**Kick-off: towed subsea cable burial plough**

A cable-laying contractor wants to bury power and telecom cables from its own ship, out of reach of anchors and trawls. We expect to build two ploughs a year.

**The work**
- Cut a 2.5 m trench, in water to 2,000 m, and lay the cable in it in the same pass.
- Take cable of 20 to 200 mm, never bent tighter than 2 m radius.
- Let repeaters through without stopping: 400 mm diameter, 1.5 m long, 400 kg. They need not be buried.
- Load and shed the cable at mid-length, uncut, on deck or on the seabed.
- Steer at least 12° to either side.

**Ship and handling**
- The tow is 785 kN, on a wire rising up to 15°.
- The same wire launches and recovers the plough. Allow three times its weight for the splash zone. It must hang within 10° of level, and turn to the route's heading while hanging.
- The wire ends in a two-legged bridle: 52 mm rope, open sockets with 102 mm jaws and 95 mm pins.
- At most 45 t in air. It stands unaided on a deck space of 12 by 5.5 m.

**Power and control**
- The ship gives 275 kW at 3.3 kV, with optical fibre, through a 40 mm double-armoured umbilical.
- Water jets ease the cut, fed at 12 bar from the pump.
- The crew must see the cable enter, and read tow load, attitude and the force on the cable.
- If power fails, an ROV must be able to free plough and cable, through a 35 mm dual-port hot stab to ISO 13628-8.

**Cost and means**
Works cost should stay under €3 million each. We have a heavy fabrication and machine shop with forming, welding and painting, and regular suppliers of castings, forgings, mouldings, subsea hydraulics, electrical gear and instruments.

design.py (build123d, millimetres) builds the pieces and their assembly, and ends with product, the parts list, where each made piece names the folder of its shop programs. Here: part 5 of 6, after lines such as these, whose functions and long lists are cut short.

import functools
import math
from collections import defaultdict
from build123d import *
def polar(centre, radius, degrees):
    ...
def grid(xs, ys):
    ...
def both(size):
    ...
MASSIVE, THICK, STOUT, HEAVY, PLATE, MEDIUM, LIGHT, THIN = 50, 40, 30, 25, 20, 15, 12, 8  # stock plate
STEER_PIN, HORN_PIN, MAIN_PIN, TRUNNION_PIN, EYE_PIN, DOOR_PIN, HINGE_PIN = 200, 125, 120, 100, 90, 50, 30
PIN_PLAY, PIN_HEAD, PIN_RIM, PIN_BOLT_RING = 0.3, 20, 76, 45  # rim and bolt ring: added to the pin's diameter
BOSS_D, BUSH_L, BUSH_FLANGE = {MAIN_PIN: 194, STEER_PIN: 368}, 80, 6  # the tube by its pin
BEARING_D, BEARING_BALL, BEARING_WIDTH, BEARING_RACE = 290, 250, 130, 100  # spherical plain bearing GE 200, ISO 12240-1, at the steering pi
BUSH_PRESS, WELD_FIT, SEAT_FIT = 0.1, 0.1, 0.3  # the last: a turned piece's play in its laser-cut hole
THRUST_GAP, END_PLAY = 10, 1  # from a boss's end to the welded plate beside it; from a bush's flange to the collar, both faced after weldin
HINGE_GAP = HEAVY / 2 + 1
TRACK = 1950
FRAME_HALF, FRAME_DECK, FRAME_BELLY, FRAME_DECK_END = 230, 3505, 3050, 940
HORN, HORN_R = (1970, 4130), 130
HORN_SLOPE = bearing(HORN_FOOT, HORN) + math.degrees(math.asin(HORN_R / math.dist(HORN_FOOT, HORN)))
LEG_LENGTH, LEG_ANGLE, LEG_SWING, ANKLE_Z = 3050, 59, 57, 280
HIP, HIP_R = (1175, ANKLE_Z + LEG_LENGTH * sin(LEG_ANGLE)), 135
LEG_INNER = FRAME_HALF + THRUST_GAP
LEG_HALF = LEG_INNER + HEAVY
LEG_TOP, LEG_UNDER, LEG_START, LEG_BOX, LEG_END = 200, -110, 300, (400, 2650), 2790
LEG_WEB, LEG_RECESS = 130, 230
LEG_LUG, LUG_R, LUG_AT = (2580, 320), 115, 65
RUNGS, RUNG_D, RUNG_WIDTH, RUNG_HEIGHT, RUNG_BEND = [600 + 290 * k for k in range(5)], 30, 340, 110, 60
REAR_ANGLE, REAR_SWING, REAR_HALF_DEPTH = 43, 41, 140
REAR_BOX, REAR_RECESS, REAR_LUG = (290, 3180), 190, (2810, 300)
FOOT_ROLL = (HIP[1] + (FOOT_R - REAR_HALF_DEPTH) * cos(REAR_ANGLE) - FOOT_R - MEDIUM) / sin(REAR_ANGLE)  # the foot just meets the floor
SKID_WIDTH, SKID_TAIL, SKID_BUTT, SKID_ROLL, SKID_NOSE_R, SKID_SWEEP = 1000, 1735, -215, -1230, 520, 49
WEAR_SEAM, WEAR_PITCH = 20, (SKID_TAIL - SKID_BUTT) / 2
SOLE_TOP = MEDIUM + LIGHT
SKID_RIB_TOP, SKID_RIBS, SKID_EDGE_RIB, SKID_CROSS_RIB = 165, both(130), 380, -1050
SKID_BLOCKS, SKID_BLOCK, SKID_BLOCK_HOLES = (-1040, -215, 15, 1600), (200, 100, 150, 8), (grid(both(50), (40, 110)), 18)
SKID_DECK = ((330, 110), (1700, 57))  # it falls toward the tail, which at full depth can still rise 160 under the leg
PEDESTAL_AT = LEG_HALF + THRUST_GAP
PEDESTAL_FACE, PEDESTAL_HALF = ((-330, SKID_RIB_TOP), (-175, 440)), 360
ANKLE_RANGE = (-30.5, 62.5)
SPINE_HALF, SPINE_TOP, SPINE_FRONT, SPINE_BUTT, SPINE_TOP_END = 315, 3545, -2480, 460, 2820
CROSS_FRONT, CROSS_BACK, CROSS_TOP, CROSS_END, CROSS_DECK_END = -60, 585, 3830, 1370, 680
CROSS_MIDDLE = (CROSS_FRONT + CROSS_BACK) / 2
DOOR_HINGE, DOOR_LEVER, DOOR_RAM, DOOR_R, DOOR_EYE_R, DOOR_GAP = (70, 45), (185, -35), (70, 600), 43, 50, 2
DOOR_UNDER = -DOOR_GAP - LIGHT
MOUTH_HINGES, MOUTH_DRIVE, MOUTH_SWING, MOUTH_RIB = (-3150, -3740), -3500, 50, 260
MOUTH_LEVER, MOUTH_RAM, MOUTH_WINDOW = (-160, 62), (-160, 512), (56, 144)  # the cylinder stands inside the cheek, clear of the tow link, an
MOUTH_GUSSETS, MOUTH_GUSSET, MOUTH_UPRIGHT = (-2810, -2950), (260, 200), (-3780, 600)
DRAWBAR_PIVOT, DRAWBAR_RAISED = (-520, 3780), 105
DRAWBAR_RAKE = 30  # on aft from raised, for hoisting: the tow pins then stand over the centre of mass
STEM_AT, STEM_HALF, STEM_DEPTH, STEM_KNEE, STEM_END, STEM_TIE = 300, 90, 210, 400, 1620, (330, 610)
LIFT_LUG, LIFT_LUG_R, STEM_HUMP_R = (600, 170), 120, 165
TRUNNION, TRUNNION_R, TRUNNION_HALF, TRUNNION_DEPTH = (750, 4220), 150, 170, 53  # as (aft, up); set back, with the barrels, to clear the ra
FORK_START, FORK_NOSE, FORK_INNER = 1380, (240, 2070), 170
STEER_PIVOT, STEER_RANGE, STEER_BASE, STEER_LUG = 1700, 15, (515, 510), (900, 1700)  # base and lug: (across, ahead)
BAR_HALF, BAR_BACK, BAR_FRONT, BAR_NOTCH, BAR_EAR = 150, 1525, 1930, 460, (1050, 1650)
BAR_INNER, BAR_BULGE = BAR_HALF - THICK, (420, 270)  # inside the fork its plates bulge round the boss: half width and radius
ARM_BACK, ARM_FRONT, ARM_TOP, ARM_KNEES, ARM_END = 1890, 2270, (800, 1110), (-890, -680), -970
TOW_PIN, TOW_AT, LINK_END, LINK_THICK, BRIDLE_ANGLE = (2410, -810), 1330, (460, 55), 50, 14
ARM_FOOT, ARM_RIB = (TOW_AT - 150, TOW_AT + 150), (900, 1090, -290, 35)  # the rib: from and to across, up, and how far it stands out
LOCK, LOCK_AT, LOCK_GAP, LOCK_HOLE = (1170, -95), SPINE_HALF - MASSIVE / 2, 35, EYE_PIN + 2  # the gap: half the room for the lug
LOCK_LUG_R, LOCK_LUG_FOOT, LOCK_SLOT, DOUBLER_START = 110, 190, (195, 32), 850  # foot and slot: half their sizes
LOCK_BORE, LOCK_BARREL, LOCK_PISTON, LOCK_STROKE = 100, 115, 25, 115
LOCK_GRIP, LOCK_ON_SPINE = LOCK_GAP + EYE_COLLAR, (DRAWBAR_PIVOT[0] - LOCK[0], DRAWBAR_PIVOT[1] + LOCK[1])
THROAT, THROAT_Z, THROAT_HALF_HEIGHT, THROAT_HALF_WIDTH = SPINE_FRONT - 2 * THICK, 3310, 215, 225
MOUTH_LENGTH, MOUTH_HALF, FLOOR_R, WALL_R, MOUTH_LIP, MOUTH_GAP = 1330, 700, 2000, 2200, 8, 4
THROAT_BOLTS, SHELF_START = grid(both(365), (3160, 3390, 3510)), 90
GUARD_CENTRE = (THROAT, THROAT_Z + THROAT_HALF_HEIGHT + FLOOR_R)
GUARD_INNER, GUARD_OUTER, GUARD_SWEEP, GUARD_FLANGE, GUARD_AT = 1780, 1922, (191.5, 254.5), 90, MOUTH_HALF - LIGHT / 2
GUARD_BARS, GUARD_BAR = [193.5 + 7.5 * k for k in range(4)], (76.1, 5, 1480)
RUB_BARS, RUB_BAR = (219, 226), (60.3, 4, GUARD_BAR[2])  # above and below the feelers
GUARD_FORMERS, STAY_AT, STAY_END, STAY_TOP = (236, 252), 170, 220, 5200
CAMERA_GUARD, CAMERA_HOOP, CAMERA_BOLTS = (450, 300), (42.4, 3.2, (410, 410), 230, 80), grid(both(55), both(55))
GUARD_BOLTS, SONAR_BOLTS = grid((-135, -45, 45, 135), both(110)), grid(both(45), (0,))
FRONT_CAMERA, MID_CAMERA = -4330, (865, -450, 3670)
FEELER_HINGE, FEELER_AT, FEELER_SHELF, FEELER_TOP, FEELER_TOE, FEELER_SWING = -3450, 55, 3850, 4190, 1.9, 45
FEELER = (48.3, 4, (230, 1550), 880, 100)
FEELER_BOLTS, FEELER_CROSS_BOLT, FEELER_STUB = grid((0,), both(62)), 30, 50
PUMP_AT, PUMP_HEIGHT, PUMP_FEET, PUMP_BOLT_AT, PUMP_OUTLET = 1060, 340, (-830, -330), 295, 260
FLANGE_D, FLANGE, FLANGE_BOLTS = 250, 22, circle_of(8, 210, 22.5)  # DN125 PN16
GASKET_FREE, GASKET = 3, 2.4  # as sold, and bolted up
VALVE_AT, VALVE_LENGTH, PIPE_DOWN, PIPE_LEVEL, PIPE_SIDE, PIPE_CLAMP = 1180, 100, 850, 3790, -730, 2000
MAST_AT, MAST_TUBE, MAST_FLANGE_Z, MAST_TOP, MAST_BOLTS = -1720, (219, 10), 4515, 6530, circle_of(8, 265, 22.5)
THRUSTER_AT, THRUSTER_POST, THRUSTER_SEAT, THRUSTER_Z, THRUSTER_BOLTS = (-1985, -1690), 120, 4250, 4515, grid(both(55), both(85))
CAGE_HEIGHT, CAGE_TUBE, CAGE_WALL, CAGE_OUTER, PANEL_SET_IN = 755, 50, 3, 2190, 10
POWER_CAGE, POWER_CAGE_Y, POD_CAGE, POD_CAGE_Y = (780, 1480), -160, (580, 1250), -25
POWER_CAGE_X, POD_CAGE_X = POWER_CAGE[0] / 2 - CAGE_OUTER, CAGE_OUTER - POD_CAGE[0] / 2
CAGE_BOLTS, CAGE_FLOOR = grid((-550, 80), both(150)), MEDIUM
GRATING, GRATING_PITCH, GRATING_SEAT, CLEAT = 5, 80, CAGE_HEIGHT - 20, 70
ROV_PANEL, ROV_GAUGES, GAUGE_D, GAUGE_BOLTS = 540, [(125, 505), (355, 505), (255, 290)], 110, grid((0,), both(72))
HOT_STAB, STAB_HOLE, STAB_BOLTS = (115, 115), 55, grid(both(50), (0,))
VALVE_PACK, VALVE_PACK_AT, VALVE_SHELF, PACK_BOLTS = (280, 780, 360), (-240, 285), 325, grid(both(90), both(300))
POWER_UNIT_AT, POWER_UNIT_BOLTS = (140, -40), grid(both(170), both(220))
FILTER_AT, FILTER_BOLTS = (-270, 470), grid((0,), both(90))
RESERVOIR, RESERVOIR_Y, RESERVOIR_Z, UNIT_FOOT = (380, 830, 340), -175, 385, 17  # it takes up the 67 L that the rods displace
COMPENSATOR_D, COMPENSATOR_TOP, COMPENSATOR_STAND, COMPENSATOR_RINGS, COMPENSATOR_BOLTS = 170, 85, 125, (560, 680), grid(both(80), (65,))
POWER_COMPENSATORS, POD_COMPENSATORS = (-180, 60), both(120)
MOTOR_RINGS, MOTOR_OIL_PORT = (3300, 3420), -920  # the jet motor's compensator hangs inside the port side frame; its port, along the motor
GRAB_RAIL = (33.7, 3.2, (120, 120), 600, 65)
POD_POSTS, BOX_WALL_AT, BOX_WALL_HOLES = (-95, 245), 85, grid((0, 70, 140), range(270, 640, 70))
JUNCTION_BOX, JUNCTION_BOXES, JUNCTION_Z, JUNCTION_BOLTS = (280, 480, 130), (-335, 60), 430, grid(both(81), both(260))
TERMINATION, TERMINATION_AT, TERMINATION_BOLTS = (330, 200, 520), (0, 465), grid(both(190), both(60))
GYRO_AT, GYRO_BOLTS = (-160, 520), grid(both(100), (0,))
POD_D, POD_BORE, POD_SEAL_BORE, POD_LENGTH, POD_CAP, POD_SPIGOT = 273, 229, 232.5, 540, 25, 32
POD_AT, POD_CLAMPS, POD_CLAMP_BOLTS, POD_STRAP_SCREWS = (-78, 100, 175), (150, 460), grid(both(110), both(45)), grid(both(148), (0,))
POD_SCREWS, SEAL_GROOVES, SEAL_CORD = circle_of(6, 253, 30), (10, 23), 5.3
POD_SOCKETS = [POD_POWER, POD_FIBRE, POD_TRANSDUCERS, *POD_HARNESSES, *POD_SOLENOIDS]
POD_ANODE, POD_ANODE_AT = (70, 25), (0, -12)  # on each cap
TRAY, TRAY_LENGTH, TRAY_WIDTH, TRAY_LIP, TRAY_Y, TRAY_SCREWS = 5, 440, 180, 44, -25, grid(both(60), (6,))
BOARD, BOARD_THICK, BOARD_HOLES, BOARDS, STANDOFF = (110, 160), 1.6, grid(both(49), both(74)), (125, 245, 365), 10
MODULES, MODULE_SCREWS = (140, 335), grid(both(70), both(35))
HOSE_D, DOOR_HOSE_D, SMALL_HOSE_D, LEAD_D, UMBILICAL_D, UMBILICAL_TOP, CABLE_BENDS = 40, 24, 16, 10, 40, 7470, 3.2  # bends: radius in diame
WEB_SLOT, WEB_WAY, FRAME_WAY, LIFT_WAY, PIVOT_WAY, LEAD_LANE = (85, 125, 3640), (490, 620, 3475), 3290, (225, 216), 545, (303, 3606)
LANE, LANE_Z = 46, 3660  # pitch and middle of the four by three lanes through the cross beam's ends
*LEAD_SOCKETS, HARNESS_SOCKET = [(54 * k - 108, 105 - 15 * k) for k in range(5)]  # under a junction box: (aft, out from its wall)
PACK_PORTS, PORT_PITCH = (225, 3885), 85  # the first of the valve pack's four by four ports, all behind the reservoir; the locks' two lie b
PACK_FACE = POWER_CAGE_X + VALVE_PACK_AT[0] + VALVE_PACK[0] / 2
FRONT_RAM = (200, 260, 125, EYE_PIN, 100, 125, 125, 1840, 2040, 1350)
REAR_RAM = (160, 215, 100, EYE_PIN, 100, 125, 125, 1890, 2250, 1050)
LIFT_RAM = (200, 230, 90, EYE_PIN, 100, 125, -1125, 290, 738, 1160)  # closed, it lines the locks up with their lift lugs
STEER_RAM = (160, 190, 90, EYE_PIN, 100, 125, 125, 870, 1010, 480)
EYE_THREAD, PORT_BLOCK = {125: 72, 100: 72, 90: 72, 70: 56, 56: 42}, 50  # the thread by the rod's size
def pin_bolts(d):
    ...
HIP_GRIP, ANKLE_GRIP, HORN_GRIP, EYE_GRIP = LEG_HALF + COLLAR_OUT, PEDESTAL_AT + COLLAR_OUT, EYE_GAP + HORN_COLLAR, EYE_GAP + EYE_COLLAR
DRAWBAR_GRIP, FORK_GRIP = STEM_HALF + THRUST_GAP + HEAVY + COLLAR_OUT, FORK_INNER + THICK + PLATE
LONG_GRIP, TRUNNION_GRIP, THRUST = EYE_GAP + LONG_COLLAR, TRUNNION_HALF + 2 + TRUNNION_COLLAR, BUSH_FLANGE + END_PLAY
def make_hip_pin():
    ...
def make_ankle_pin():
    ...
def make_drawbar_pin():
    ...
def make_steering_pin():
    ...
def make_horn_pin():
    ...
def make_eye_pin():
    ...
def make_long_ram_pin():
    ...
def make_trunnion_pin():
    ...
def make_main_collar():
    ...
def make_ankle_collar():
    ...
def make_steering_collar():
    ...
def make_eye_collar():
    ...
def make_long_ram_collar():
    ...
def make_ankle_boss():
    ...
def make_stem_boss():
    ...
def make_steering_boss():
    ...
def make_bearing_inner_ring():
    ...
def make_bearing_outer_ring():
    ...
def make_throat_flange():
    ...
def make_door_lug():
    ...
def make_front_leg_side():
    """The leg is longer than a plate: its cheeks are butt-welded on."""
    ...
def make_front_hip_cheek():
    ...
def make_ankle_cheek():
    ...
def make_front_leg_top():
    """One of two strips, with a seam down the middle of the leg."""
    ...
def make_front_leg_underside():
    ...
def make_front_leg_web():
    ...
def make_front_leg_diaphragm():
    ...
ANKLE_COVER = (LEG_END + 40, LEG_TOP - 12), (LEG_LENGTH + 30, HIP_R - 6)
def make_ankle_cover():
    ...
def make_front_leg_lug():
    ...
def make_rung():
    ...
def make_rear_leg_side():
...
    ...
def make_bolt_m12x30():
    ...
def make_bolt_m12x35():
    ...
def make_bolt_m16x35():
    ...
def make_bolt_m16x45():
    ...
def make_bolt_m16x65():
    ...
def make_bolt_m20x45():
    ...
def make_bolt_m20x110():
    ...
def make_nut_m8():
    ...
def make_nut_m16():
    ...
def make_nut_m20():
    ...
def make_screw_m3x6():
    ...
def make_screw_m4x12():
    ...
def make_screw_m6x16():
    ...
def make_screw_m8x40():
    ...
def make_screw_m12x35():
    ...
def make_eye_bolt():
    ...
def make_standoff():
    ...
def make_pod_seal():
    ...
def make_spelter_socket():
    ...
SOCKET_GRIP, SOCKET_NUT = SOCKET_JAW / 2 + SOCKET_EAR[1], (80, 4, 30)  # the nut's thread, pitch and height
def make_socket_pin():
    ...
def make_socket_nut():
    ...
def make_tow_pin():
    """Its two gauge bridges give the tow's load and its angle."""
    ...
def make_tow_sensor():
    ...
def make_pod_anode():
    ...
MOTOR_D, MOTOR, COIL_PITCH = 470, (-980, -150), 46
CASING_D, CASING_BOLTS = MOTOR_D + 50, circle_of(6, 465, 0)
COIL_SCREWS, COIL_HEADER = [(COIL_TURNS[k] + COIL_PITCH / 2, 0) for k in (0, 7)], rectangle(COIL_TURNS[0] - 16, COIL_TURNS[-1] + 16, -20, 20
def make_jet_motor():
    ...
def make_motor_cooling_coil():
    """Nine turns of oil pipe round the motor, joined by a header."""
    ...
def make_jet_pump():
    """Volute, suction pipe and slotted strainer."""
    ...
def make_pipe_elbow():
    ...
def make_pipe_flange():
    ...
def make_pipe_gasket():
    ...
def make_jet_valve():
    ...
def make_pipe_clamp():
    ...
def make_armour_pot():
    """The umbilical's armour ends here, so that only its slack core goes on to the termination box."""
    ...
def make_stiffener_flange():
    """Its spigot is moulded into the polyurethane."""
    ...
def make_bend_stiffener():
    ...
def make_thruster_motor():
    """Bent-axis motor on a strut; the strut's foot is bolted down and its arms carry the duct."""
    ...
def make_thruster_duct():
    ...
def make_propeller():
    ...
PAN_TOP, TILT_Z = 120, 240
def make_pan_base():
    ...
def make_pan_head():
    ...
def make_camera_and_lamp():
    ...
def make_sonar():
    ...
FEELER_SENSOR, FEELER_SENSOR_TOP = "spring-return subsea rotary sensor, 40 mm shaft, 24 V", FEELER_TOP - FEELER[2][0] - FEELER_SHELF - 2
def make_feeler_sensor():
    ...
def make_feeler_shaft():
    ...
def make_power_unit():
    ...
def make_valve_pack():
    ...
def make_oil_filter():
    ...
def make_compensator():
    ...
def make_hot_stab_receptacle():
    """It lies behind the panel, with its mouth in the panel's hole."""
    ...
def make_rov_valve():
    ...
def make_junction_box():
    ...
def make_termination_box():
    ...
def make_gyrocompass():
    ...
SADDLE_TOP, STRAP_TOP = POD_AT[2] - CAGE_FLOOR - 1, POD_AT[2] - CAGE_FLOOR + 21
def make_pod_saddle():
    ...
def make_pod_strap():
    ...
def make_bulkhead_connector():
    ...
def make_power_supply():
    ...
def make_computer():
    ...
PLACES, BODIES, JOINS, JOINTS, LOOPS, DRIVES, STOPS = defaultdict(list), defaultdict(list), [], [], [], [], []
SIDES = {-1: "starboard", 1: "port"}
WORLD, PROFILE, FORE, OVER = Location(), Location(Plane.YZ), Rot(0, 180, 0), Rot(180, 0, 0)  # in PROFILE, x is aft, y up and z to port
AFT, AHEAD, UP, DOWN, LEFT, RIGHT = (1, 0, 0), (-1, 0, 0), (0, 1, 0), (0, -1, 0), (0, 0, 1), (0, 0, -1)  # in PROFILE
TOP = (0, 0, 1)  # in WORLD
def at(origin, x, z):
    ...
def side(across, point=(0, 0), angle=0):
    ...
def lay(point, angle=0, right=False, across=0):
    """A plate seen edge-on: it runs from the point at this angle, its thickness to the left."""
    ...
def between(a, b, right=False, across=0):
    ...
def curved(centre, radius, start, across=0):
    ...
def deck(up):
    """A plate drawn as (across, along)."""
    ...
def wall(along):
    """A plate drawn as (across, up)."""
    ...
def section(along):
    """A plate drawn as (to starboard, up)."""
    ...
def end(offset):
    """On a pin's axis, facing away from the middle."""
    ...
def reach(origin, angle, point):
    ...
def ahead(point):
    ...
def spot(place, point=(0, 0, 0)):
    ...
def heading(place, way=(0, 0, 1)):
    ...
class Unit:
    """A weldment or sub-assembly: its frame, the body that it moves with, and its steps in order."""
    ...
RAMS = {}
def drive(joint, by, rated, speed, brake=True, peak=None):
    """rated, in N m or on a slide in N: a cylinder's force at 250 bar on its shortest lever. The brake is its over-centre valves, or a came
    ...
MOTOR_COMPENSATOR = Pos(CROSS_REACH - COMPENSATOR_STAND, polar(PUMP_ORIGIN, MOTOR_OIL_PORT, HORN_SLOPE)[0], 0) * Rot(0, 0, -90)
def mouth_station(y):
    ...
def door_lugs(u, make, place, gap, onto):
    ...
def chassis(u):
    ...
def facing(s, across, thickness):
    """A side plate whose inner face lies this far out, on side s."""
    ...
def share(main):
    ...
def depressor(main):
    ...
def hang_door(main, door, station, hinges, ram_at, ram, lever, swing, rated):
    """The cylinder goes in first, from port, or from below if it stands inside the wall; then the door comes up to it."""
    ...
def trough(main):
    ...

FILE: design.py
def camera(u, name, seat_place):
    """A pan-and-tilt head in its guard, bolted onto this face."""
    guard = Unit(name + " guard", "chassis", seat_place)
    base = guard.put(make_camera_base, WORLD)
    height, width = LIGHT + CAMERA_HOOP[2][0], CAMERA_HOOP[3]
    hoops = [guard.put(make_camera_hoop, Pos(x, -width / 2, height) * Rot(0, 0, 90), weld=base) for x in both(HOOP_AT)]
    for y in both(width / 2 - CAMERA_HOOP[4] - 2):
        guard.put(make_camera_rail, at((CAMERA_HOOP[0] / 2 - HOOP_AT, y, height), (0, 1, 0), (1, 0, 0)), (0, 0, 1), weld=hoops)
    foot, tilt = Pos(0, 0, LIGHT), Pos(0, 0, LIGHT + TILT_Z)
    parts = guard.sold([(make_pan_base, foot, "chassis"), (make_pan_head, foot, name + " head"), (make_camera_and_lamp, tilt, name)], ((0, -1, 0), 400))
    guard.screws(make_bolt_m8x16, foot * Pos(0, 0, THIN), CAMERA_BOLTS, singly=True)
    guard.hinge(name + " pan", "chassis", name + " head", foot, both(150))
    guard.hinge(name + " tilt", name + " head", name, tilt * Rot(0, 90, 0), both(45))
    drive(name + " pan", parts[:2], 20, 20)
    drive(name + " tilt", parts[1:], 20, 20)
    u = u.seen(seat_place)
    u.add(guard, (0, -600, 0))
    for s in both(1):
        u.screws(make_bolt_m12x25, foot, [(x, y) for x, y in GUARD_BOLTS if s * y > 0], (0, s * 120, 0), (0, 0, 500), (0, -700, 0))


def funnel(u, s, throat):
    """Half of the bellmouth: s is 1 for the roof and -1 for the floor."""
    skin = u.put(make_mouth_floor, lay((throat, THROAT_Z + s * THROAT_HALF_HEIGHT), 180, s > 0))
    walls = tuple(u.put(make_mouth_right_wall if s == t else make_mouth_left_wall, at((throat, THROAT_Z, t * THROAT_HALF_WIDTH), AHEAD, (0, 0, t)), (0, -s, 0), weld=skin) for t in (1, -1))
    low = THROAT_Z + (DOOR_GAP if s > 0 else DOOR_UNDER)
    shelves = (u.put(make_mouth_hinge_shelf, lay((throat - THROAT, low + LIGHT), right=True), LEFT, weld=walls[0]), u.put(make_mouth_shelf, lay((throat - THROAT, low)), RIGHT, weld=walls[1]))
    return skin, walls, shelves


def bellmouth(main):
    u = Unit("upper bellmouth", "chassis", PROFILE)
    roof, walls, shelves = funnel(u, 1, THROAT)
    u.put(make_throat_flange, wall(THROAT + THICK), AFT, weld=[roof, walls])
    for y in MOUTH_GUSSETS:
        u.pair(make_mouth_gusset, wall(y + LIGHT) * Pos(wall_outside(THROAT - y) + WELD_FIT, THROAT_Z + DOOR_GAP + LIGHT, 0), LEFT, weld=[walls, shelves])
    formers = [u.put(make_guard_former, lay(polar(GUARD_CENTRE, GUARD_OUTER, a), a) * Pos(0, 0, -MEDIUM / 2), UP, weld=roof) for a in GUARD_FORMERS]
    u.pair(make_feeler_gusset, side(120), UP, weld=[roof])
    JOINS.extend([u.put(make_feeler_shelf, at((FEELER_HINGE, FEELER_SHELF - LIGHT, 0), LEFT, UP)) if k == 1 else "Feeler shelf-1", f"Feeler gusset-{k}", "weld"] for k in (1, 2))
    cheeks = tuple(u.put(make, facing(s, MOUTH_HALF - HEAVY, HEAVY), (0, 0, s), weld=[shelves[s < 0], formers]) for s, make in ((1, make_mouth_hinge_cheek), (-1, make_mouth_slotted_cheek)))
    for y in MOUTH_HINGES:
        door_lugs(u, make_door_lug, mouth_station(y) * Pos(0, DOOR_HINGE[1], 0), HINGE_GAP, cheeks[0])
    for make, y in zip((make_mouth_front_bridge, make_mouth_rear_bridge), MOUTH_LEVERS):
        u.put(make, mouth_station(y) * Pos(0, 0, -PLATE / 2), UP, weld=[roof, cheeks[0]])
    ribs = []
    for s in (1, -1):
        ribs.append(u.put(make_guard_outer_flange, curved(GUARD_CENTRE, GUARD_OUTER, GUARD_SWEEP[0], s * GUARD_AT), (0, 0, s), weld=[cheeks[s < 0], formers]))
        web = u.put(make_guard_web, side(s * GUARD_AT - MEDIUM / 2), (0, 0, s), weld=ribs[-1])
        u.put(make_guard_inner_flange, curved(GUARD_CENTRE, GUARD_INNER + THIN, GUARD_SWEEP[0], s * GUARD_AT), (0, 0, s), weld=web)
    bars = [u.put(make_guard_bar, side(-GUARD_BAR[2] / 2, polar(GUARD_CENTRE, GUARD_OUTER + GUARD_BAR[0] / 2, a)), AHEAD, weld=ribs) for a in GUARD_BARS]
    for a in RUB_BARS:
        u.put(make_rub_bar, side(-RUB_BAR[2] / 2, polar(GUARD_CENTRE, GUARD_OUTER + RUB_BAR[0] / 2, a)), AHEAD, weld=ribs)
    stays = []
    for s in SIDES:
        flange = u.put(make_stay_flange, curved(GUARD_CENTRE, GUARD_OUTER, STAY_START + 1, s * STAY_AT), (1, 0.5, 0), 400, weld=bars)
        stays.append(u.put(make_stay_web, side(s * STAY_AT - MEDIUM / 2), (1, 0.5, 0), 400, weld=flange))
    platform = at((FRONT_CAMERA, STAY_TOP, 0), LEFT, UP)
    u.put(make_camera_platform, platform, weld=stays)
    main.add(u, (-600, 0, 0))
    main.screws(make_bolt_m20x110, wall(THROAT), THROAT_BOLTS, singly=True)
    main.screws(make_nut_m20, wall(SPINE_FRONT) * FORE, THROAT_BOLTS, (40, 0, 0), singly=True)

    lower = Unit("lower bellmouth", "lower bellmouth", PROFILE)
    _, walls, shelves = funnel(lower, -1, THROAT - MOUTH_GAP)
    for make, y in zip((make_mouth_rear_arm, make_mouth_front_arm), MOUTH_HINGES):
        lower.put(make, mouth_station(y) * Pos(0, 0, -HEAVY / 2), LEFT, weld=[shelves[0], walls[0]])
    for make, y in zip((make_mouth_front_lever, make_mouth_rear_lever), MOUTH_LEVERS):
        lower.put(make, mouth_station(y) * Pos(0, 0, -PLATE / 2), DOWN, 135, (0, 0, 600), weld=[shelves[0], walls[0]])
    lower.put(make_mouth_upright, section(MOUTH_UPRIGHT[0]) * Pos(0, THROAT_Z, 0), RIGHT, weld=[shelves[1], walls[1]])
    hang_door(main, lower, mouth_station, MOUTH_HINGES, MOUTH_DRIVE, MOUTH_RAM, MOUTH_LEVER, MOUTH_SWING, 24_000)  # 31 kN m when shut

    main.bolted(make_sonar, platform * OVER, make_bolt_m8x16, SONAR_BOLTS, 6, AFT)
    camera(main, "front camera", PROFILE * platform * Pos(0, 0, MEDIUM))
    top = main.seen(WORLD)
    for s, name in SIDES.items():
        body, foot = name + " feeler", Pos(s * FEELER_AT, FEELER_HINGE, FEELER_SHELF)
        turn = Rot(0, 0, -90 - s * FEELER_TOE)
        unit = top.sold([(make_feeler_sensor, foot, "chassis"), (make_feeler_shaft, foot * turn, body)], (1, 300))
        top.screws(make_bolt_m8x20, foot * Pos(0, 0, THIN), FEELER_BOLTS)
        arm = top.seen(foot * turn, body)
        arm.put(make_feeler, Pos(0, 0, FEELER_TOP - FEELER_SHELF), 1, FEELER_STUB, (-330, 0, 0), (0, 0, 1700))  # its long leg is let down between the rub bars
        cross = at((0, 0, FEELER_SENSOR_TOP + 2 + FEELER_CROSS_BOLT), (0, 1, 0), (1, 0, 0))
        arm.put(make_bolt_m8x60, cross * end(-FEELER[0] / 2), 1, 70)
        arm.put(make_nut_m8, cross * end(FEELER[0] / 2), 1, 20, (0, 100 * s, 0))
        top.hinge(body, "chassis", body, foot * (WORLD if s > 0 else OVER), (0, FEELER_SWING), holds_by="load")  # the cable moves it, and the sensor's spring returns it


# ---------------------------------------------------------------- legs and skids
def eye_lugs(u, make, point, onto):
    u.collars(make_eye_collar, side(0, point), EYE_GRIP, u.pair(make, side(LUG_AT), UP, weld=[onto])[::-1])


def skid(s, frame):
    u = Unit(f"{SIDES[s]} skid", f"{SIDES[s]} skid", frame)
    sole = u.put(make_skid_sole, lay((0, MEDIUM)))
    nose = u.put(make_skid_nose, lay((SKID_ROLL, MEDIUM), 180, True), weld=sole)
    u.put(make_skid_wear_nose, lay((SKID_ROLL, 0), 180, True), DOWN, weld=nose)
    for k, onto in enumerate((nose, sole, sole), -1):
        u.put(make_skid_wear_sole, lay((SKID_BUTT + k * WEAR_PITCH, 0)), DOWN, weld=onto)
    cross = u.put(make_skid_cross_rib, wall(SKID_CROSS_RIB + LIGHT), UP, weld=nose)
    cheeks = u.pair(make_pedestal_cheek, side(PEDESTAL_AT), UP, weld=[sole, nose])
    u.collars(make_ankle_collar, side(0, (0, ANKLE_Z)), ANKLE_GRIP, cheeks[::-1])
    for across in SKID_RIBS:
        u.put(make_skid_rib, side(across - LIGHT / 2), UP, weld=[nose, sole, cross])
    edges = u.pair(make_skid_edge_rib, side(SKID_EDGE_RIB), UP, weld=[nose, sole, cross])
    for across in (*SKID_RIBS, *both(SKID_EDGE_RIB + PLATE / 2)):
        u.put(make_skid_nose_rib, side(across - LIGHT / 2), UP, weld=[nose, cross])
    prop = u.put(make_skid_tail_rib, wall(SKID_DECK[1][0]), UP, weld=[sole, edges])
    top = u.put(make_skid_deck, between(*SKID_DECK), weld=[edges, prop])
    gussets = u.pair(make_pedestal_gusset, side(PEDESTAL_HALF - LIGHT), UP, weld=[nose])
    face = u.put(make_pedestal_face, between(*PEDESTAL_FACE), weld=[cheeks, gussets])
    for t, edge in zip((1, -1), edges):
        for aft in SKID_BLOCKS:
            u.put(make_skid_block, at((aft, SOLE_TOP, t * (SKID_WIDTH - SKID_BLOCK[1]) / 2), (-t, 0, 0), UP), weld=[edge, sole if aft > SKID_BUTT else nose])
    return u, face, top


def hang_leg(main, leg, name, frame, s, angle, swing, lug, makers, size, rated, speed):
    """Pins a leg to its hip and fits its cylinder; in this frame the leg points along +x."""
    u, out = main.seen(frame), s * heading(frame)[0]
    u.add(leg, (*polar((0, 0), 600, -angle), 0))
    moving, tip = main.seen(frame, name), reach(HIP, -angle, lug)
    moving.pin(make_hip_pin, side(0, HIP, -angle), out * HIP_GRIP)
    u.hinge(name, "chassis", name, side(0, HIP), (0, swing))
    by = u.cylinder(name + " cylinder", makers, size, WORLD, HORN, tip, "chassis", name, (AFT, 600), flip=True)
    u.pin(make_horn_pin, side(0, HORN), out * HORN_GRIP)
    moving.pin(make_eye_pin, side(0, tip, -angle), out * EYE_GRIP)
    drive(name, by, rated, speed)


ANKLE = ahead(reach(HIP, -LEG_ANGLE, (LEG_LENGTH, 0)))


def front_leg(main, s):
    name, frame = f"{SIDES[s]} front leg", PROFILE * side(s * TRACK) * FORE
    u = Unit(name, name, frame * side(0, HIP, -LEG_ANGLE))
    under = u.put(make_front_leg_underside, lay((0, LEG_UNDER)))
    webs = u.pair(make_front_leg_web, side(LEG_WEB), UP, weld=[under])
    ends = [u.put(make_front_leg_diaphragm, wall(along), UP, weld=[under, webs]) for along in (LEG_BOX[0] + LIGHT, LEG_BOX[1])]
    top = u.pair(make_front_leg_top, lay((0, LEG_TOP), right=True), UP, weld=[webs, ends])
    JOINS.append([*top, "weld"])
    sides = u.pair(make_front_leg_side, side(LEG_INNER), weld=[top, under])
    hips, ankles = (u.pair(make, side(LEG_INNER), weld=[sides, top]) for make in (make_front_hip_cheek, make_ankle_cheek))
    u.collars(make_main_collar, WORLD, HIP_GRIP, hips[::-1])
    ankle = side(0, (LEG_LENGTH, 0))
    boss_copy = u.put(make_ankle_boss, ankle * Rot(0, 0, -130), weld=ankles)
    u.put(make_ankle_cover, between(*ANKLE_COVER, True), UP, weld=ankles)
    eye_lugs(u, make_front_leg_lug, LEG_LUG, top)
    for along in RUNGS:
        u.put(make_rung, at((along, LEG_TOP + RUNG_HEIGHT, -RUNG_WIDTH / 2), LEFT, UP), weld=top)
    u.bushes(ankle, LEG_HALF, boss_copy, -130)

    skid_frame = PROFILE * side(s * TRACK, (ANKLE[0], 0))
    foot, face, rear_deck = skid(s, skid_frame)
    joined, axis = u.seen(skid_frame, foot.body), side(0, (0, ANKLE_Z))
    joined.add(foot, (0, -600, 0))
    joined.pin(make_ankle_pin, axis, s * ANKLE_GRIP)
    hang_leg(main, u, name, frame, s, LEG_ANGLE, LEG_SWING, LEG_LUG, (make_front_barrel, make_front_rod, make_front_rod_eye), FRONT_RAM, 800_000, 1)
    joined.hinge(f"{SIDES[s]} ankle", name, foot.body, axis, ANKLE_RANGE, holds_by="load", after={name: 30})
    STOPS.extend({"joint": f"{SIDES[s]} ankle", "at": angle, "between": pair} for angle, pair in zip(ANKLE_RANGE, ([face, ankles[0]], [rear_deck, under])))


def rear_leg(main, s):
    name, frame = f"{SIDES[s]} rear leg", PROFILE * side(s * TRACK)
    u = Unit(name, name, frame * side(0, HIP, -REAR_ANGLE))
    under = u.pair(make_rear_leg_underside, lay((0, PLATE - REAR_HALF_DEPTH), right=True), LEFT)
    JOINS.append([*under, "weld"])
    webs = u.pair(make_rear_leg_web, side(LEG_WEB), UP, weld=[under])
    cap = u.put(make_rear_leg_end, wall(REAR_BOX[1]), UP, weld=[under, webs])
    top = u.put(make_rear_leg_top, lay((0, REAR_HALF_DEPTH - PLATE)), weld=[webs, cap])
    sides = u.pair(make_rear_leg_side, side(LEG_INNER), weld=[top, under])
    hips = u.pair(make_rear_hip_cheek, side(LEG_INNER), weld=[sides])
    u.collars(make_main_collar, WORLD, HIP_GRIP, hips[::-1])
    foot = u.put(make_rear_foot, lay((FOOT_ROLL, -REAR_HALF_DEPTH - MEDIUM)), DOWN, weld=under)
    u.put(make_foot_rib, side(-HEAVY / 2), UP, weld=[foot, cap])
    u.pair(make_foot_rib, side(LEG_INNER), weld=[foot, sides])
    eye_lugs(u, make_rear_leg_lug, REAR_LUG, top)
    hang_leg(main, u, name, frame, s, REAR_ANGLE, REAR_SWING, REAR_LUG, (make_rear_barrel, make_rear_rod, make_rear_rod_eye), REAR_RAM, 600_000, 1.6)


# ---------------------------------------------------------------- drawbar
DRAWBAR = PROFILE * side(0, DRAWBAR_PIVOT) * FORE * Rot(0, 0, DRAWBAR_RAISED)
STEERING = deck(0) * Pos(0, STEER_PIVOT, 0)
SOCKETS = {}


def crossbar():
    u = Unit("crossbar", "crossbar", DRAWBAR)
    top = u.put(make_crossbar_top, deck(BAR_INNER))
    webs = [u.put(make_crossbar_front_web, wall(BAR_FRONT - 10), DOWN, weld=top), u.pair(make_crossbar_rear_web, wall(BAR_REAR_DIAGONAL[0][1]), DOWN, weld=[top]),
            u.pair(make_crossbar_diagonal, deck(0) * between(*BAR_DIAGONAL, True), DOWN, weld=[top]), u.pair(make_crossbar_rear_diagonal, deck(0) * between(*BAR_REAR_DIAGONAL), DOWN, weld=[top])]
    under = u.put(make_crossbar_underside, deck(-BAR_HALF), DOWN, weld=webs)
    boss_copy = u.put(make_steering_boss, STEERING * Rot(0, 0, -90), weld=[top, under, webs[1]])
    for across in both(STEER_LUG[0]):
        u.collars(make_long_ram_collar, deck(0) * Pos(across, STEER_LUG[1], 0), LONG_GRIP, (under, top))
    rear = u.pair(make_drop_arm_flange, wall(ARM_BACK + THICK), DOWN, weld=[top, under])
    middle, makers = wall((ARM_BACK + ARM_FRONT) / 2), {"inner": make_drop_arm_inner_web, "outer": make_drop_arm_outer_web}
    webs = [u.pair(makers.get(which, make_drop_arm_short_web), middle * between(*ARM_WEBS[which]), AFT, weld=[rear]) for which in ARM_WEBS]
    webs.append(u.pair(make_drop_arm_stiffener, middle * lay(ARM_WEBS["lower"][1]), AFT, weld=[rear, webs[1]]))
    front = u.pair(make_drop_arm_flange, wall(ARM_FRONT), AFT, weld=[top, *webs])
    u.pair(make_drop_arm_rib, deck(ARM_RIB[2]), AFT, weld=[front])
    u.pair(make_drop_arm_foot, deck(ARM_END - MEDIUM), DOWN, weld=[front, rear])
    for s in both(1):
        lugs = [u.put(make_tow_lug, side(s * TOW_AT) * facing(t, STEM_HALF + THRUST_GAP, THICK), AFT, weld=front[s < 0]) for t in both(1)]
        u.collars(make_main_collar, side(s * TOW_AT, TOW_PIN), DRAWBAR_GRIP, lugs)
    for s in both(1):
        place = STEERING * end(s * (FORK_INNER - THRUST_GAP + BUSH_FLANGE - BEARING_WIDTH / 2))
        rings = u.sold([(make_bearing_outer_ring, place, "crossbar"), (make_bearing_inner_ring, place, "drawbar")], (1, BEARING_WIDTH + 10))
        JOINS.append([rings[0], boss_copy, "press"])
    u.nipple(STEERING, -90, STEER_PIN)
    return u

def tow_link(bar, s):
    side_name, axis = SIDES[-s], side(s * TOW_AT, TOW_PIN)
    name = side_name + " tow link"
    u = Unit(name, name, DRAWBAR * axis * Rot(0, 0, 90 - DRAWBAR_RAISED))
    hub = u.put(make_stem_boss, Rot(0, 0, 135))
    tongue = u.put(make_link_tongue, lay((0, -s * LINK_THICK / 2), right=s < 0), AFT, weld=hub)
    for turn in (WORLD, OVER):
        u.put(make_link_gusset, turn * side(-LINK_THICK / 2), weld=[hub, tongue])
    wire, body = lay((LINK_END[0], 0), across=-s * LINK_END[1]) * Rot(0, 0, s * BRIDLE_ANGLE), side_name + " socket"
    for t in both(1):
        u.put(make_link_cheek, wire * end(t * LINK_THICK / 2), weld=tongue)
    u.bushes(WORLD, STEM_HALF, hub, 135)
    jaws = u.seen(u.frame, body)
    jaws.put(make_spelter_socket, wire, AFT, 300)
    jaws.put(make_socket_pin, wire * OVER, 1, 260)
    jaws.put(make_socket_nut, wire * end(SOCKET_GRIP), 1, 50)
    SOCKETS[body] = u.frame * wire
    bar.add(u, (400, 0, 0))
    bar.pin(make_tow_pin, axis, s * DRAWBAR_GRIP)
    bar.put(make_tow_sensor, axis * end(-s * DRAWBAR_GRIP), 1, 100)
    bar.bolt_pin(make_tow_pin, axis, -s * DRAWBAR_GRIP, (0, 0, -s * 100))
    bar.hinge(name, "crossbar", name, axis, both(90), holds_by="load")
    u.hinge(body, name, body, wire, both(90), holds_by="load")


def lock(u, s):
    name, place = SIDES[-s] + " lock", side(0, LOCK) * end(s * (LOCK_AT + LOCK_GRIP))
    parts = u.sold([(make_lock_barrel, place, "drawbar"), (make_lock_pin, place, name + " pin")], (1, 200))
    u.screws(make_screw_m12x35, place * Pos(0, 0, PIN_HEAD), pin_bolts(EYE_PIN))
    JOINTS.append({"name": name, "type": "slide", "on": "drawbar", "moves": name + " pin", "at": spot(u.frame * place), "axis": heading(u.frame * place, (0, 0, -1)), "range": [0, LOCK_STROKE]})
    drive(name, parts, 37_000, 60)  # drawing the pin, with the tow slack


def drawbar(main):
    u = Unit("drawbar", "drawbar", DRAWBAR)
    inner = u.put(make_stem_side, side(STEM_AT - STEM_HALF))
    ties = [u.put(make_stem_tie, lay((0, up)), RIGHT, weld=inner) for up in (-180, 60)]
    inner = inner, u.put(make_stem_side, side(STEM_HALF - STEM_AT - HEAVY), RIGHT, weld=ties)
    strips = [u.pair(make, between(a, b, right, STEM_AT), weld=[inner]) for make, a, b, right in
              ((make_stem_underside, STEM_CHIN[1], (STEM_END, -STEM_DEPTH), True), (make_stem_chin, *STEM_CHIN, True), (make_stem_back, *STEM_BACK, False))]
    doublers = u.pair(make_stem_doubler, lay((DOUBLER_START, STOUT - STEM_DEPTH), right=True, across=STEM_AT), LEFT, weld=[inner, strips[0]])
    outer = u.pair(make_stem_side, side(STEM_AT + STEM_HALF - HEAVY), weld=[*strips, doublers])
    bulkhead = u.put(make_stem_bulkhead, wall(FORK_START + STOUT), AFT, weld=[inner, outer])
    forks = [u.put(make_fork_plate, deck(up), AFT, weld=[inner, outer, bulkhead, more]) for up, more in ((-FORK_OUTER, [strips[0], doublers]), (FORK_INNER, []))]
    u.collars(make_steering_collar, STEERING, FORK_GRIP, forks)
    brackets = [u.pair(make_steering_bracket, deck(up), LEFT, weld=[outer]) for up in (-60 - PLATE, 60)]
    bosses = {}
    for s, k in ((1, 0), (-1, 1)):
        plates = (inner[k], outer[k])[::s]
        bosses[s] = u.put(make_stem_boss, side(s * STEM_AT, angle=180), (0, 0, s), 200, weld=plates)
        u.collars(make_eye_collar, side(s * STEM_AT, LIFT_LUG), EYE_GRIP, plates)
        u.collars(make_eye_collar, side(s * LOCK_AT, LOCK), LOCK_GRIP, plates)
        u.collars(make_eye_collar, deck(0) * Pos(s * STEER_BASE[0], STEER_BASE[1], 0), EYE_GRIP, [pair[k] for pair in brackets])
    for s, boss_copy in bosses.items():
        u.bushes(side(s * STEM_AT), STEM_HALF, boss_copy, 180)
        lock(u, s)
    main.hinge("drawbar", "chassis", "drawbar", side(0, DRAWBAR_PIVOT), (-DRAWBAR_RAKE, DRAWBAR_RAISED))
    u.add(crossbar(), (800, 0, 0))
    u.pin(make_steering_pin, STEERING, FORK_GRIP)
    u.put(make_fork_nose, wall(FORK_BOLTS[0][1] + STOUT / 2), AFT, 400)
    for t in both(1):
        u.screws(make_bolt_m16x65, deck(t * FORK_OUTER) * (WORLD if t > 0 else FORE), FORK_BOLTS)
    u.hinge("steering", "drawbar", "crossbar", STEERING, both(STEER_RANGE))
    bar = u.seen(DRAWBAR, "crossbar")
    for s in both(1):
        base, tip = ((s * across, along) for across, along in (STEER_BASE, STEER_LUG))
        by = u.cylinder(f"{SIDES[-s]} steering cylinder", (make_steering_barrel, make_steering_rod, make_steering_rod_eye), STEER_RAM, deck(0), base, tip, "drawbar", "crossbar", ((0, 0, s), 500), flip=s > 0)
        u.pin(make_eye_pin, deck(0) * Pos(*base), -EYE_GRIP)
        bar.pin(make_long_ram_pin, deck(0) * Pos(*tip), LONG_GRIP)
        tow_link(bar, s)
    drive("steering", by, 700_000, 1.6)  # both cylinders, one pushing and one pulling; only one is named
    main.add(u, (-800, 800, 0))
    lug = tuple(spot(DRAWBAR, (*LIFT_LUG, 0))[1:])
    for s, name in SIDES.items():
        main.pin(make_drawbar_pin, side(s * STEM_AT, DRAWBAR_PIVOT), s * DRAWBAR_GRIP)
        makers = (make_lift_barrel, make_lift_rod, make_lift_rod_eye, make_lift_trunnion)
        by = main.cylinder(name + " lift cylinder", makers, LIFT_RAM, side(s * STEM_AT), TRUNNION, lug, "chassis", "drawbar", ((1, -0.06, 0), 1300))
        JOINS.append([f"Lift trunnion-{len(PLACES[make_lift_trunnion])}", by[0], "weld"])  # by the cylinder's maker
        for t in both(1):
            main.bare_pin(make_trunnion_pin, side(s * STEM_AT, TRUNNION), t * TRUNNION_GRIP)
        main.seen(DRAWBAR, "drawbar").pin(make_eye_pin, side(-s * STEM_AT, LIFT_LUG), s * EYE_GRIP, (200, 0, 0), (0, -600, 0))  # from between the beams
    for s, t in grid(both(1), both(1)):
        main.bolt_pin(make_trunnion_pin, side(s * STEM_AT, TRUNNION), t * TRUNNION_GRIP)
    # Both cylinders, lifting the drawbar from either end of its swing; their valves hold to 350 bar. The locks carry the tow and the hanging plough
    drive("drawbar", by, 305_000, 1.5, peak=430_000)


# ---------------------------------------------------------------- jet system, cages and fittings
def spool(name, corners, makers, last_turn):
    """Straights and elbows butt-welded in a row, with a slip-on flange at each end."""
    u, points, last = Unit(name, "chassis", WORLD), [Vector(c) for c in corners], []
    ways = [(b - a).normalized() for a, b in zip(points, points[1:])]
    square = lambda way: (0, 1, 0) if abs(way.X) > 0.5 else (1, 0, 0)
    flanges = [at(points[0], square(ways[0]), ways[0]), at(points[-1], square(ways[-1]), -ways[-1])]
    for k, (make, (start, _)) in enumerate(zip(makers, straights(corners))):
        if k:
            last = u.put(make_pipe_elbow, at(points[k], ways[k - 1], ways[k - 1].cross(ways[k])), tuple(ways[k - 1]), 200, weld=last)
        last = u.put(make, at(points[k] + ways[k] * start, square(ways[k]), ways[k]), 1, 200, weld=last)
        if k == 0:
            u.put(make_pipe_flange, flanges[0], -1, 50, weld=last)
        if make is last_turn:
            u.put(make_pipe_clamp, at((PIPE_SIDE, PIPE_CLAMP - 45, PIPE_LEVEL), (1, 0, 0), (0, 1, 0)), 1, 600, clamp=last)
    u.put(make_pipe_flange, flanges[1], -1, 50, weld=last)
    return u, flanges


PUMP = PROFILE * lay(PUMP_ORIGIN, HORN_SLOPE, across=TRACK)


def flange_bolts(u, make, flange, sideways):
    """Each comes in beside the bend that follows the flange."""
    for point in FLANGE_BOLTS:
        off = sideways.dot(Vector(heading(flange, (*point, 0))))
        u.screws(make, flange * Pos(0, 0, FLANGE), [point], tuple(sideways * (math.copysign(90, off) - off)), tuple(heading(flange, (0, 0, 600))))


def jet_system(main, bracket):
    u = main.seen(WORLD)
    u.bolted(make_compensator, MOTOR_COMPENSATOR * Pos(0, 0, MOTOR_RINGS[1] + HEAVY), make_bolt_m8x20, COMPENSATOR_BOLTS, THIN, travel=600)
    inlet, (riser_top, share_in) = spool("inlet spool", INLET_SPOOL, (make_riser_pipe, make_inlet_pipe), None)
    u.put(make_pipe_gasket, share_in * OVER, -1, 450)
    u.add(inlet, (-400, 0, 0))
    flange_bolts(u, make_bolt_m16x45, share_in, Vector(0, 1, 0))
    u.put(make_pipe_gasket, riser_top * OVER, 1, 50)
    down, (drop_top, stub_end) = spool("share spool", SHARE_SPOOL, (make_drop_pipe, make_cross_pipe, make_tail_pipe, make_stub_pipe), make_tail_pipe)
    u.add(down, (0, 0, 30), (0, 260, 340), (0, 0, 1700))  # in under the trunnion brackets
    JOINS.append(["Pipe clamp-1", bracket, "weld"])  # only its weld plate, and before the paint
    flange_bolts(u, make_bolt_m16x65, stub_end, Vector(1, 0, 0))
    u.screws(make_nut_m16, riser_top * Pos(0, 0, FLANGE), FLANGE_BOLTS, singly=True)
    u.put(make_pipe_gasket, drop_top * OVER, 1, 50)
    bend, (valve_in, down_end) = spool("valve spool", VALVE_SPOOL, (make_branch_pipe, make_down_pipe), None)
    u.add(bend, (0, 0, 600))
    flange_bolts(u, make_bolt_m16x65, down_end, Vector(0, 1, 0))
    u.screws(make_nut_m16, drop_top * Pos(0, 0, FLANGE), FLANGE_BOLTS, singly=True)
    u.put(make_pipe_gasket, valve_in * OVER, 1, 50)
    u.put(make_jet_valve, valve_in * OVER * Pos(0, 0, GASKET), 1, 200)
    u.screws(make_bolt_m16x45, valve_in * Pos(0, 0, FLANGE), FLANGE_BOLTS)
    u.sold([(make, PUMP, "chassis") for make in (make_jet_motor, make_motor_cooling_coil, make_jet_pump)], (TOP, 900))
    u.screws(make_bolt_m16x45, PUMP * Plane.YZ.offset(MOTOR[1] + PLATE).location, CASING_BOLTS)
    u.screws(make_screw_m8x40, PUMP * Pos(0, 0, MOTOR_D / 2 + 30), COIL_SCREWS)
    u.screws(make_bolt_m20x45, PUMP * Pos(0, 0, HEAVY + PLATE - PUMP_HEIGHT), grid(PUMP_FEET, both(PUMP_BOLT_AT)))
    over, flanges = spool("pump spool", PUMP_SPOOL, (make_outlet_pipe, make_return_pipe, make_valve_pipe), None)
    for flange in flanges:
        u.put(make_pipe_gasket, flange * OVER, -1, 50)
    u.add(over, tuple(heading(PUMP, (0, 0, 600))))
    for flange in flanges:
        u.screws(make_bolt_m16x45, flange * Pos(0, 0, FLANGE), FLANGE_BOLTS, singly=True)


POWER_CAGE_AT, POD_CAGE_AT = Pos(POWER_CAGE_X, POWER_CAGE_Y, FRAME_DECK), Pos(POD_CAGE_X, POD_CAGE_Y, FRAME_DECK)
ROV_PLACE = at((PANEL_SET_IN + THIN - POWER_CAGE[0] / 2, CAGE_TUBE + ROV_PANEL - POWER_CAGE[1] / 2, CAGE_FLOOR), (0, -1, 0), (-1, 0, 0))
POD = at(POD_AT, (1, 0, 0), (0, -1, 0))


def cage_frame(name, frame, size, floor_plate, rail, tie, front_plate, compensators):
    u = Unit(name, "chassis", frame)
    x, y = (length / 2 - CAGE_TUBE / 2 for length in size)
    level, half = CAGE_HEIGHT - CAGE_TUBE / 2, CAGE_TUBE / 2
    floor = u.put(floor_plate, WORLD)
    posts = {(a, b): u.put(make_cage_post, Pos(a * x, b * y, CAGE_FLOOR) * Rot(0, 0, 90 * a), weld=floor) for a, b in grid(both(1), both(1))}
    face = PANEL_SET_IN - size[1] / 2
    front = u.put(front_plate, at((0, face + THIN, CAGE_FLOOR), (1, 0, 0), (0, -1, 0)), TOP, weld=[floor, posts[-1, -1], posts[1, -1]])
    rails = {a: u.put(rail, at((a * x, half - y, level), (1, 0, 0), (0, 1, 0)), TOP, weld=[posts[a, -1], posts[a, 1]]) for a in both(1)}
    ties = [u.put(tie, at((half - x, b * y, level), (0, -1, 0), (1, 0, 0)), TOP, weld=[posts[-1, b], posts[1, b]]) for b in both(1)]
    for a, b in cleats(size):
        u.put(make_grating_cleat, Pos(a, b, GRATING_SEAT - PLATE), weld=[rails[1 if a > 0 else -1], ties[b > 0]])
    hung = [Pos(a, face - COMPENSATOR_STAND, 0) for a in compensators]
    for place in hung:
        for z in COMPENSATOR_RINGS:
            u.put(make_compensator_ring, place * Pos(0, 0, z), (0, -1, 0), weld=front)
    return u, floor, posts, rails, [place * Pos(0, 0, COMPENSATOR_RINGS[1] + HEAVY) for place in hung]


def set_cage(main, cage, s):
    main.seen(WORLD).add(cage, (0, 0, 1200))
    main.screws(make_bolt_m16x35, side(s * TRACK) * lay((0, FRAME_DECK + CAGE_FLOOR)), CAGE_BOLTS, (130, 0, 0) if s > 0 else (0, 0, 230))
    return main.seen(cage.frame)


def close_cage(u, make, size, compensators):
    u.bolted(make, Pos(0, 0, GRATING_SEAT), make_eye_bolt, cleats(size), GRATING)
    for place in compensators:
        u.bolted(make_compensator, place, make_bolt_m8x20, COMPENSATOR_BOLTS, THIN, travel=600)


def power_cage(main):
    u, floor, posts, rails, compensators = cage_frame("power cage", POWER_CAGE_AT, POWER_CAGE, make_power_cage_floor, make_power_cage_rail, make_power_cage_tie, make_power_cage_front, POWER_COMPENSATORS)
    outside, (width, length) = (-1, 0, 0), POWER_CAGE
    u.put(make_rov_panel, ROV_PLACE, weld=[floor, posts[-1, -1], rails[-1]])
    x, y = VALVE_PACK_AT
    legs = [u.put(make_shelf_leg, at((x, y + along + LIGHT / 2, CAGE_FLOOR), (1, 0, 0), (0, -1, 0)), outside, weld=floor) for along in both(VALVE_PACK[1] / 2 - 30)]
    u.put(make_valve_shelf, Pos(x, y, VALVE_SHELF - LIGHT), outside, weld=legs)
    for b in both(1):
        u.put(make_grab_rail, at((-width / 2 - GRAB_RAIL[2][0], b * (length - CAGE_TUBE) / 2, 115), TOP, outside), weld=posts[-1, b])
    u = set_cage(main, u, -1)
    u.put(make_power_unit, Pos(*POWER_UNIT_AT, CAGE_FLOOR), 1, 900)
    for point in POWER_UNIT_BOLTS:
        u.screws(make_bolt_m12x30, Pos(*POWER_UNIT_AT, CAGE_FLOOR + UNIT_FOOT), [point], (0, 400 - point[1], 0))
    u.put(make_valve_pack, Pos(x, y, VALVE_SHELF), outside, 500)
    u.screws(make_bolt_m12x25, Pos(x, y, VALVE_SHELF - LIGHT) * OVER, PACK_BOLTS)
    u.bolted(make_oil_filter, Pos(*FILTER_AT, CAGE_FLOOR), make_bolt_m12x25, FILTER_BOLTS, LIGHT, outside)
    u.put(make_hot_stab_receptacle, ROV_PLACE * Pos(*HOT_STAB), -1, 50, (0, 0, 800))
    u.screws(make_bolt_m8x20, ROV_PLACE * Pos(*HOT_STAB, THIN), STAB_BOLTS)
    for point in ROV_GAUGES:
        u.bolted(make_rov_valve, ROV_PLACE * Pos(*point, THIN), make_bolt_m8x16, GAUGE_BOLTS, THIN)
    close_cage(u, make_power_cage_grating, POWER_CAGE, compensators)


def pod():
    def sealed_cap(u, make, place):
        u.put(make, place)
        for z in SEAL_GROOVES:
            u.put(make_pod_seal, place * Pos(0, 0, z), 1, 40)

    frame = POD_CAGE_AT * POD
    rack = Unit("pod rack", "chassis", frame)
    sealed_cap(rack, make_pod_connector_cap, WORLD)
    rack.screws(make_bulkhead_connector, Pos(0, 0, -POD_CAP) * FORE, POD_SOCKETS)
    tray = at((0, TRAY_Y, POD_SPIGOT), (0, 0, 1), (0, 1, 0))
    rack.put(make_pod_tray, tray, TOP, 100)
    rack.screws(make_screw_m6x16, Pos(0, 0, POD_SPIGOT + TRAY), TRAY_SCREWS)
    rack.put(make_tray_rest, Pos(0, 0, POD_SPIGOT + TRAY_LENGTH), 1, 50)
    rack.screws(make_bolt_m8x20, Pos(0, 0, POD_SPIGOT + TRAY_LENGTH - TRAY) * FORE, TRAY_SCREWS)
    for make, along in zip((make_power_supply, make_computer), MODULES):
        rack.put(make, tray * Pos(along, 0, 0) * OVER, 1, 100)
        rack.screws(make_screw_m4x12, tray * Pos(along, 0, TRAY), MODULE_SCREWS)
    for along in BOARDS:
        rack.screws(make_standoff, tray * Pos(along, 0, TRAY), BOARD_HOLES)
        rack.bolted(make_valve_driver_board, tray * Pos(along, 0, TRAY + STANDOFF), make_screw_m3x6, BOARD_HOLES, BOARD_THICK, travel=100)
    lid, far = Unit("pod lid", "chassis", frame), Pos(0, 0, POD_LENGTH) * OVER
    sealed_cap(lid, make_pod_blank_cap, far)
    u = Unit("pod", "chassis", frame)
    shell = u.put(make_pod_tube, WORLD)
    for part, place, move in ((rack, WORLD, -POD_LENGTH), (lid, far, 100)):
        u.add(part, (0, 0, move))
        u.screws(make_screw_m8x40, place * Pos(0, 0, -POD_CAP) * OVER, POD_SCREWS)
        u.bolted(make_pod_anode, place * Pos(*POD_ANODE_AT, -POD_CAP) * OVER, make_screw_m8x40, [(0, 0)], POD_ANODE[1], travel=100)
    return u, shell


def pod_cage(main):
    u, floor, posts, rails, compensators = cage_frame("pod cage", POD_CAGE_AT, POD_CAGE, make_pod_cage_floor, make_pod_cage_rail, make_pod_cage_tie, make_pod_cage_front, POD_COMPENSATORS)
    box_wall = at((BOX_WALL_AT, 0, 0), (0, 1, 0), (1, 0, 0))
    u.put(make_box_wall, box_wall, TOP, weld=floor)
    for y in POD_POSTS:
        u.put(make_cage_mullion, Pos((POD_CAGE[0] - CAGE_TUBE) / 2, y, CAGE_FLOOR) * Rot(0, 0, 90), (1, 0, 0), weld=[floor, rails[1]])
    u = set_cage(main, u, 1)
    for y in JUNCTION_BOXES:
        u.put(make_junction_box, box_wall * Pos(y, JUNCTION_Z, LIGHT), TOP, 700)
        u.screws(make_bolt_m8x20, box_wall * Pos(y, JUNCTION_Z, LIGHT + THIN), JUNCTION_BOLTS, (400, 0, 0))
    u.put(make_termination_box, Pos(*TERMINATION_AT, CAGE_FLOOR), (0, 1, 0), 330, (0, 0, 900))
    u.screws(make_bolt_m12x30, Pos(*TERMINATION_AT, CAGE_FLOOR + UNIT_FOOT), TERMINATION_BOLTS, (0, -130, 0))
    housing, shell = pod()
    for point in POD_CLAMP_AT:
        u.bolted(make_pod_saddle, Pos(*point, CAGE_FLOOR), make_bolt_m12x25, POD_CLAMP_BOLTS, LIGHT, travel=800)
    u.add(housing, (0, 0, 900))
    for point in POD_CLAMP_AT:
        JOINS.append([u.bolted(make_pod_strap, Pos(*point, CAGE_FLOOR), make_screw_m8x40, POD_STRAP_SCREWS, STRAP_TOP, travel=700), shell, "clamp"])
    u.bolted(make_gyrocompass, box_wall * Pos(*GYRO_AT) * FORE, make_bolt_m8x16, GYRO_BOLTS, THIN)
    close_cage(u, make_pod_cage_grating, POD_CAGE, compensators)


THRUSTER_PLACE = Pos(*THRUSTER_AT, THRUSTER_Z)


def fittings(main):
    u = main.seen(WORLD)
    mast = Pos(TRACK, MAST_AT, MAST_FLANGE_Z)
    u.put(make_armour_pot, mast, 1, 300)
    u.sold([(make, mast * Pos(0, 0, HEAVY), "chassis") for make in (make_stiffener_flange, make_bend_stiffener)], (1, 300))
    u.screws(make_bolt_m16x65, mast * Pos(0, 0, HEAVY + PLATE), MAST_BOLTS)
    parts = u.sold([(make_thruster_motor, THRUSTER_PLACE, "chassis"), (make_propeller, THRUSTER_PLACE, "propeller"), (make_thruster_duct, THRUSTER_PLACE, "chassis")], (1, 600))
    u.screws(make_bolt_m12x35, Pos(*THRUSTER_AT, THRUSTER_SEAT + PLATE), THRUSTER_BOLTS)
    u.hinge("thruster", "chassis", "propeller", THRUSTER_PLACE * Rot(0, 90, 0))
    drive("thruster", parts[:2], 150, 5400, False)
    camera(main, "deck camera", Pos(*MID_CAMERA))  # on a shelf clear of the drawbar's swing


def plough():
    main = Unit("plough", "chassis", PROFILE)
    bracket = chassis(main)
    share(main)
    trough(main)
    depressor(main)
    for s in SIDES:
        front_leg(main, s)
        rear_leg(main, s)
    pod_cage(main)
    power_cage(main)
    jet_system(main, bracket)
    drawbar(main)
    bellmouth(main)
    fittings(main)
    return main.steps


def route(d, *runs, finish="black rubber"):
    """Each run is (body, corner, corner, ...), clipped to that body; from one run to the next the cable hangs free."""
    # The clips, and the rubber edge guards of the holes that it passes, are left out
    through = []
    for body, *corners in runs:
        points = [Vector(corner) for corner in corners]
        ways = [(b - a).normalized() for a, b in zip(points, points[1:])]
        marks = [(points[0], ways[0])]
        for corner, come, leave in zip(points[1:], ways, ways[1:]):
            setback = CABLE_BENDS * d * math.tan(math.radians(come.get_angle(leave) / 2))
            marks += [(corner - come * setback, come), (corner + leave * setback, leave)]
        through += [[body, [round(v, 1) for v in point], [round(v, 4) for v in way]] for point, way in [*marks, (points[-1], ways[-1])]]
    return {"d": d, "finish": finish, "through": through}


def into_cylinder(name, square=False):
    """The last run of a hose, into the port block: along the barrel from its base, or square to it."""
    place, size = RAMS[name]
    along, top = port_block(size)
    return (name + " barrel", *(spot(place, (along, top + back, 0) if square else (along - 0.35 * size[0] - back, top - PORT_BLOCK / 2, 0)) for back in (10, 0)))


def on_drawbar(s, *points):
    return [spot(DRAWBAR, (along, up, -s * across)) for along, up, across in points]


def lane(column, row, *across):
    """Points on one of the lanes through the cross beam's bulkheads."""
    return [(x, CROSS_MIDDLE + LANE * (column - 1.5), LANE_Z + LANE * row) for x in across]


def pack_port(column, row, out=0):
    return (PACK_FACE + out, PACK_PORTS[0] + PORT_PITCH * column, PACK_PORTS[1] + PORT_PITCH * row)


def from_valves(column, row):
    """From a port of the valve pack down to the lane of the same column and row."""
    return [pack_port(column, row + 2), pack_port(column, row + 2, 120 + 20 * row), *lane(column, row, 40 * row - CROSS_END - 130)]


def under_box(box, socket):
    return spot(POD_CAGE_AT, (BOX_WALL_AT + LIGHT + socket[1], JUNCTION_BOXES[box] + socket[0], JUNCTION_Z - JUNCTION_BOX[1] / 2))


def from_box(k):
    """From a junction box into the cross beam: the bellmouth's four leads from the front box, the others from the rear one."""
    x, y, z = under_box(k // 4, LEAD_SOCKETS[k % 4])
    way = (LEAD_LANE[0] - 12 * (k % 4), LEAD_LANE[1] + 12 * (k // 4))
    return [(x, y, z), (x, y, way[1]), (x, *way), (CROSS_END - 300, *way)]


def through_web(x, z=0, run_in=190):
    """Out of the cross beam's front web, beside the spine."""
    return [(x, CROSS_FRONT + run_in, WEB_WAY[2] + z), (x, CROSS_FRONT - 170, WEB_WAY[2] + z)]
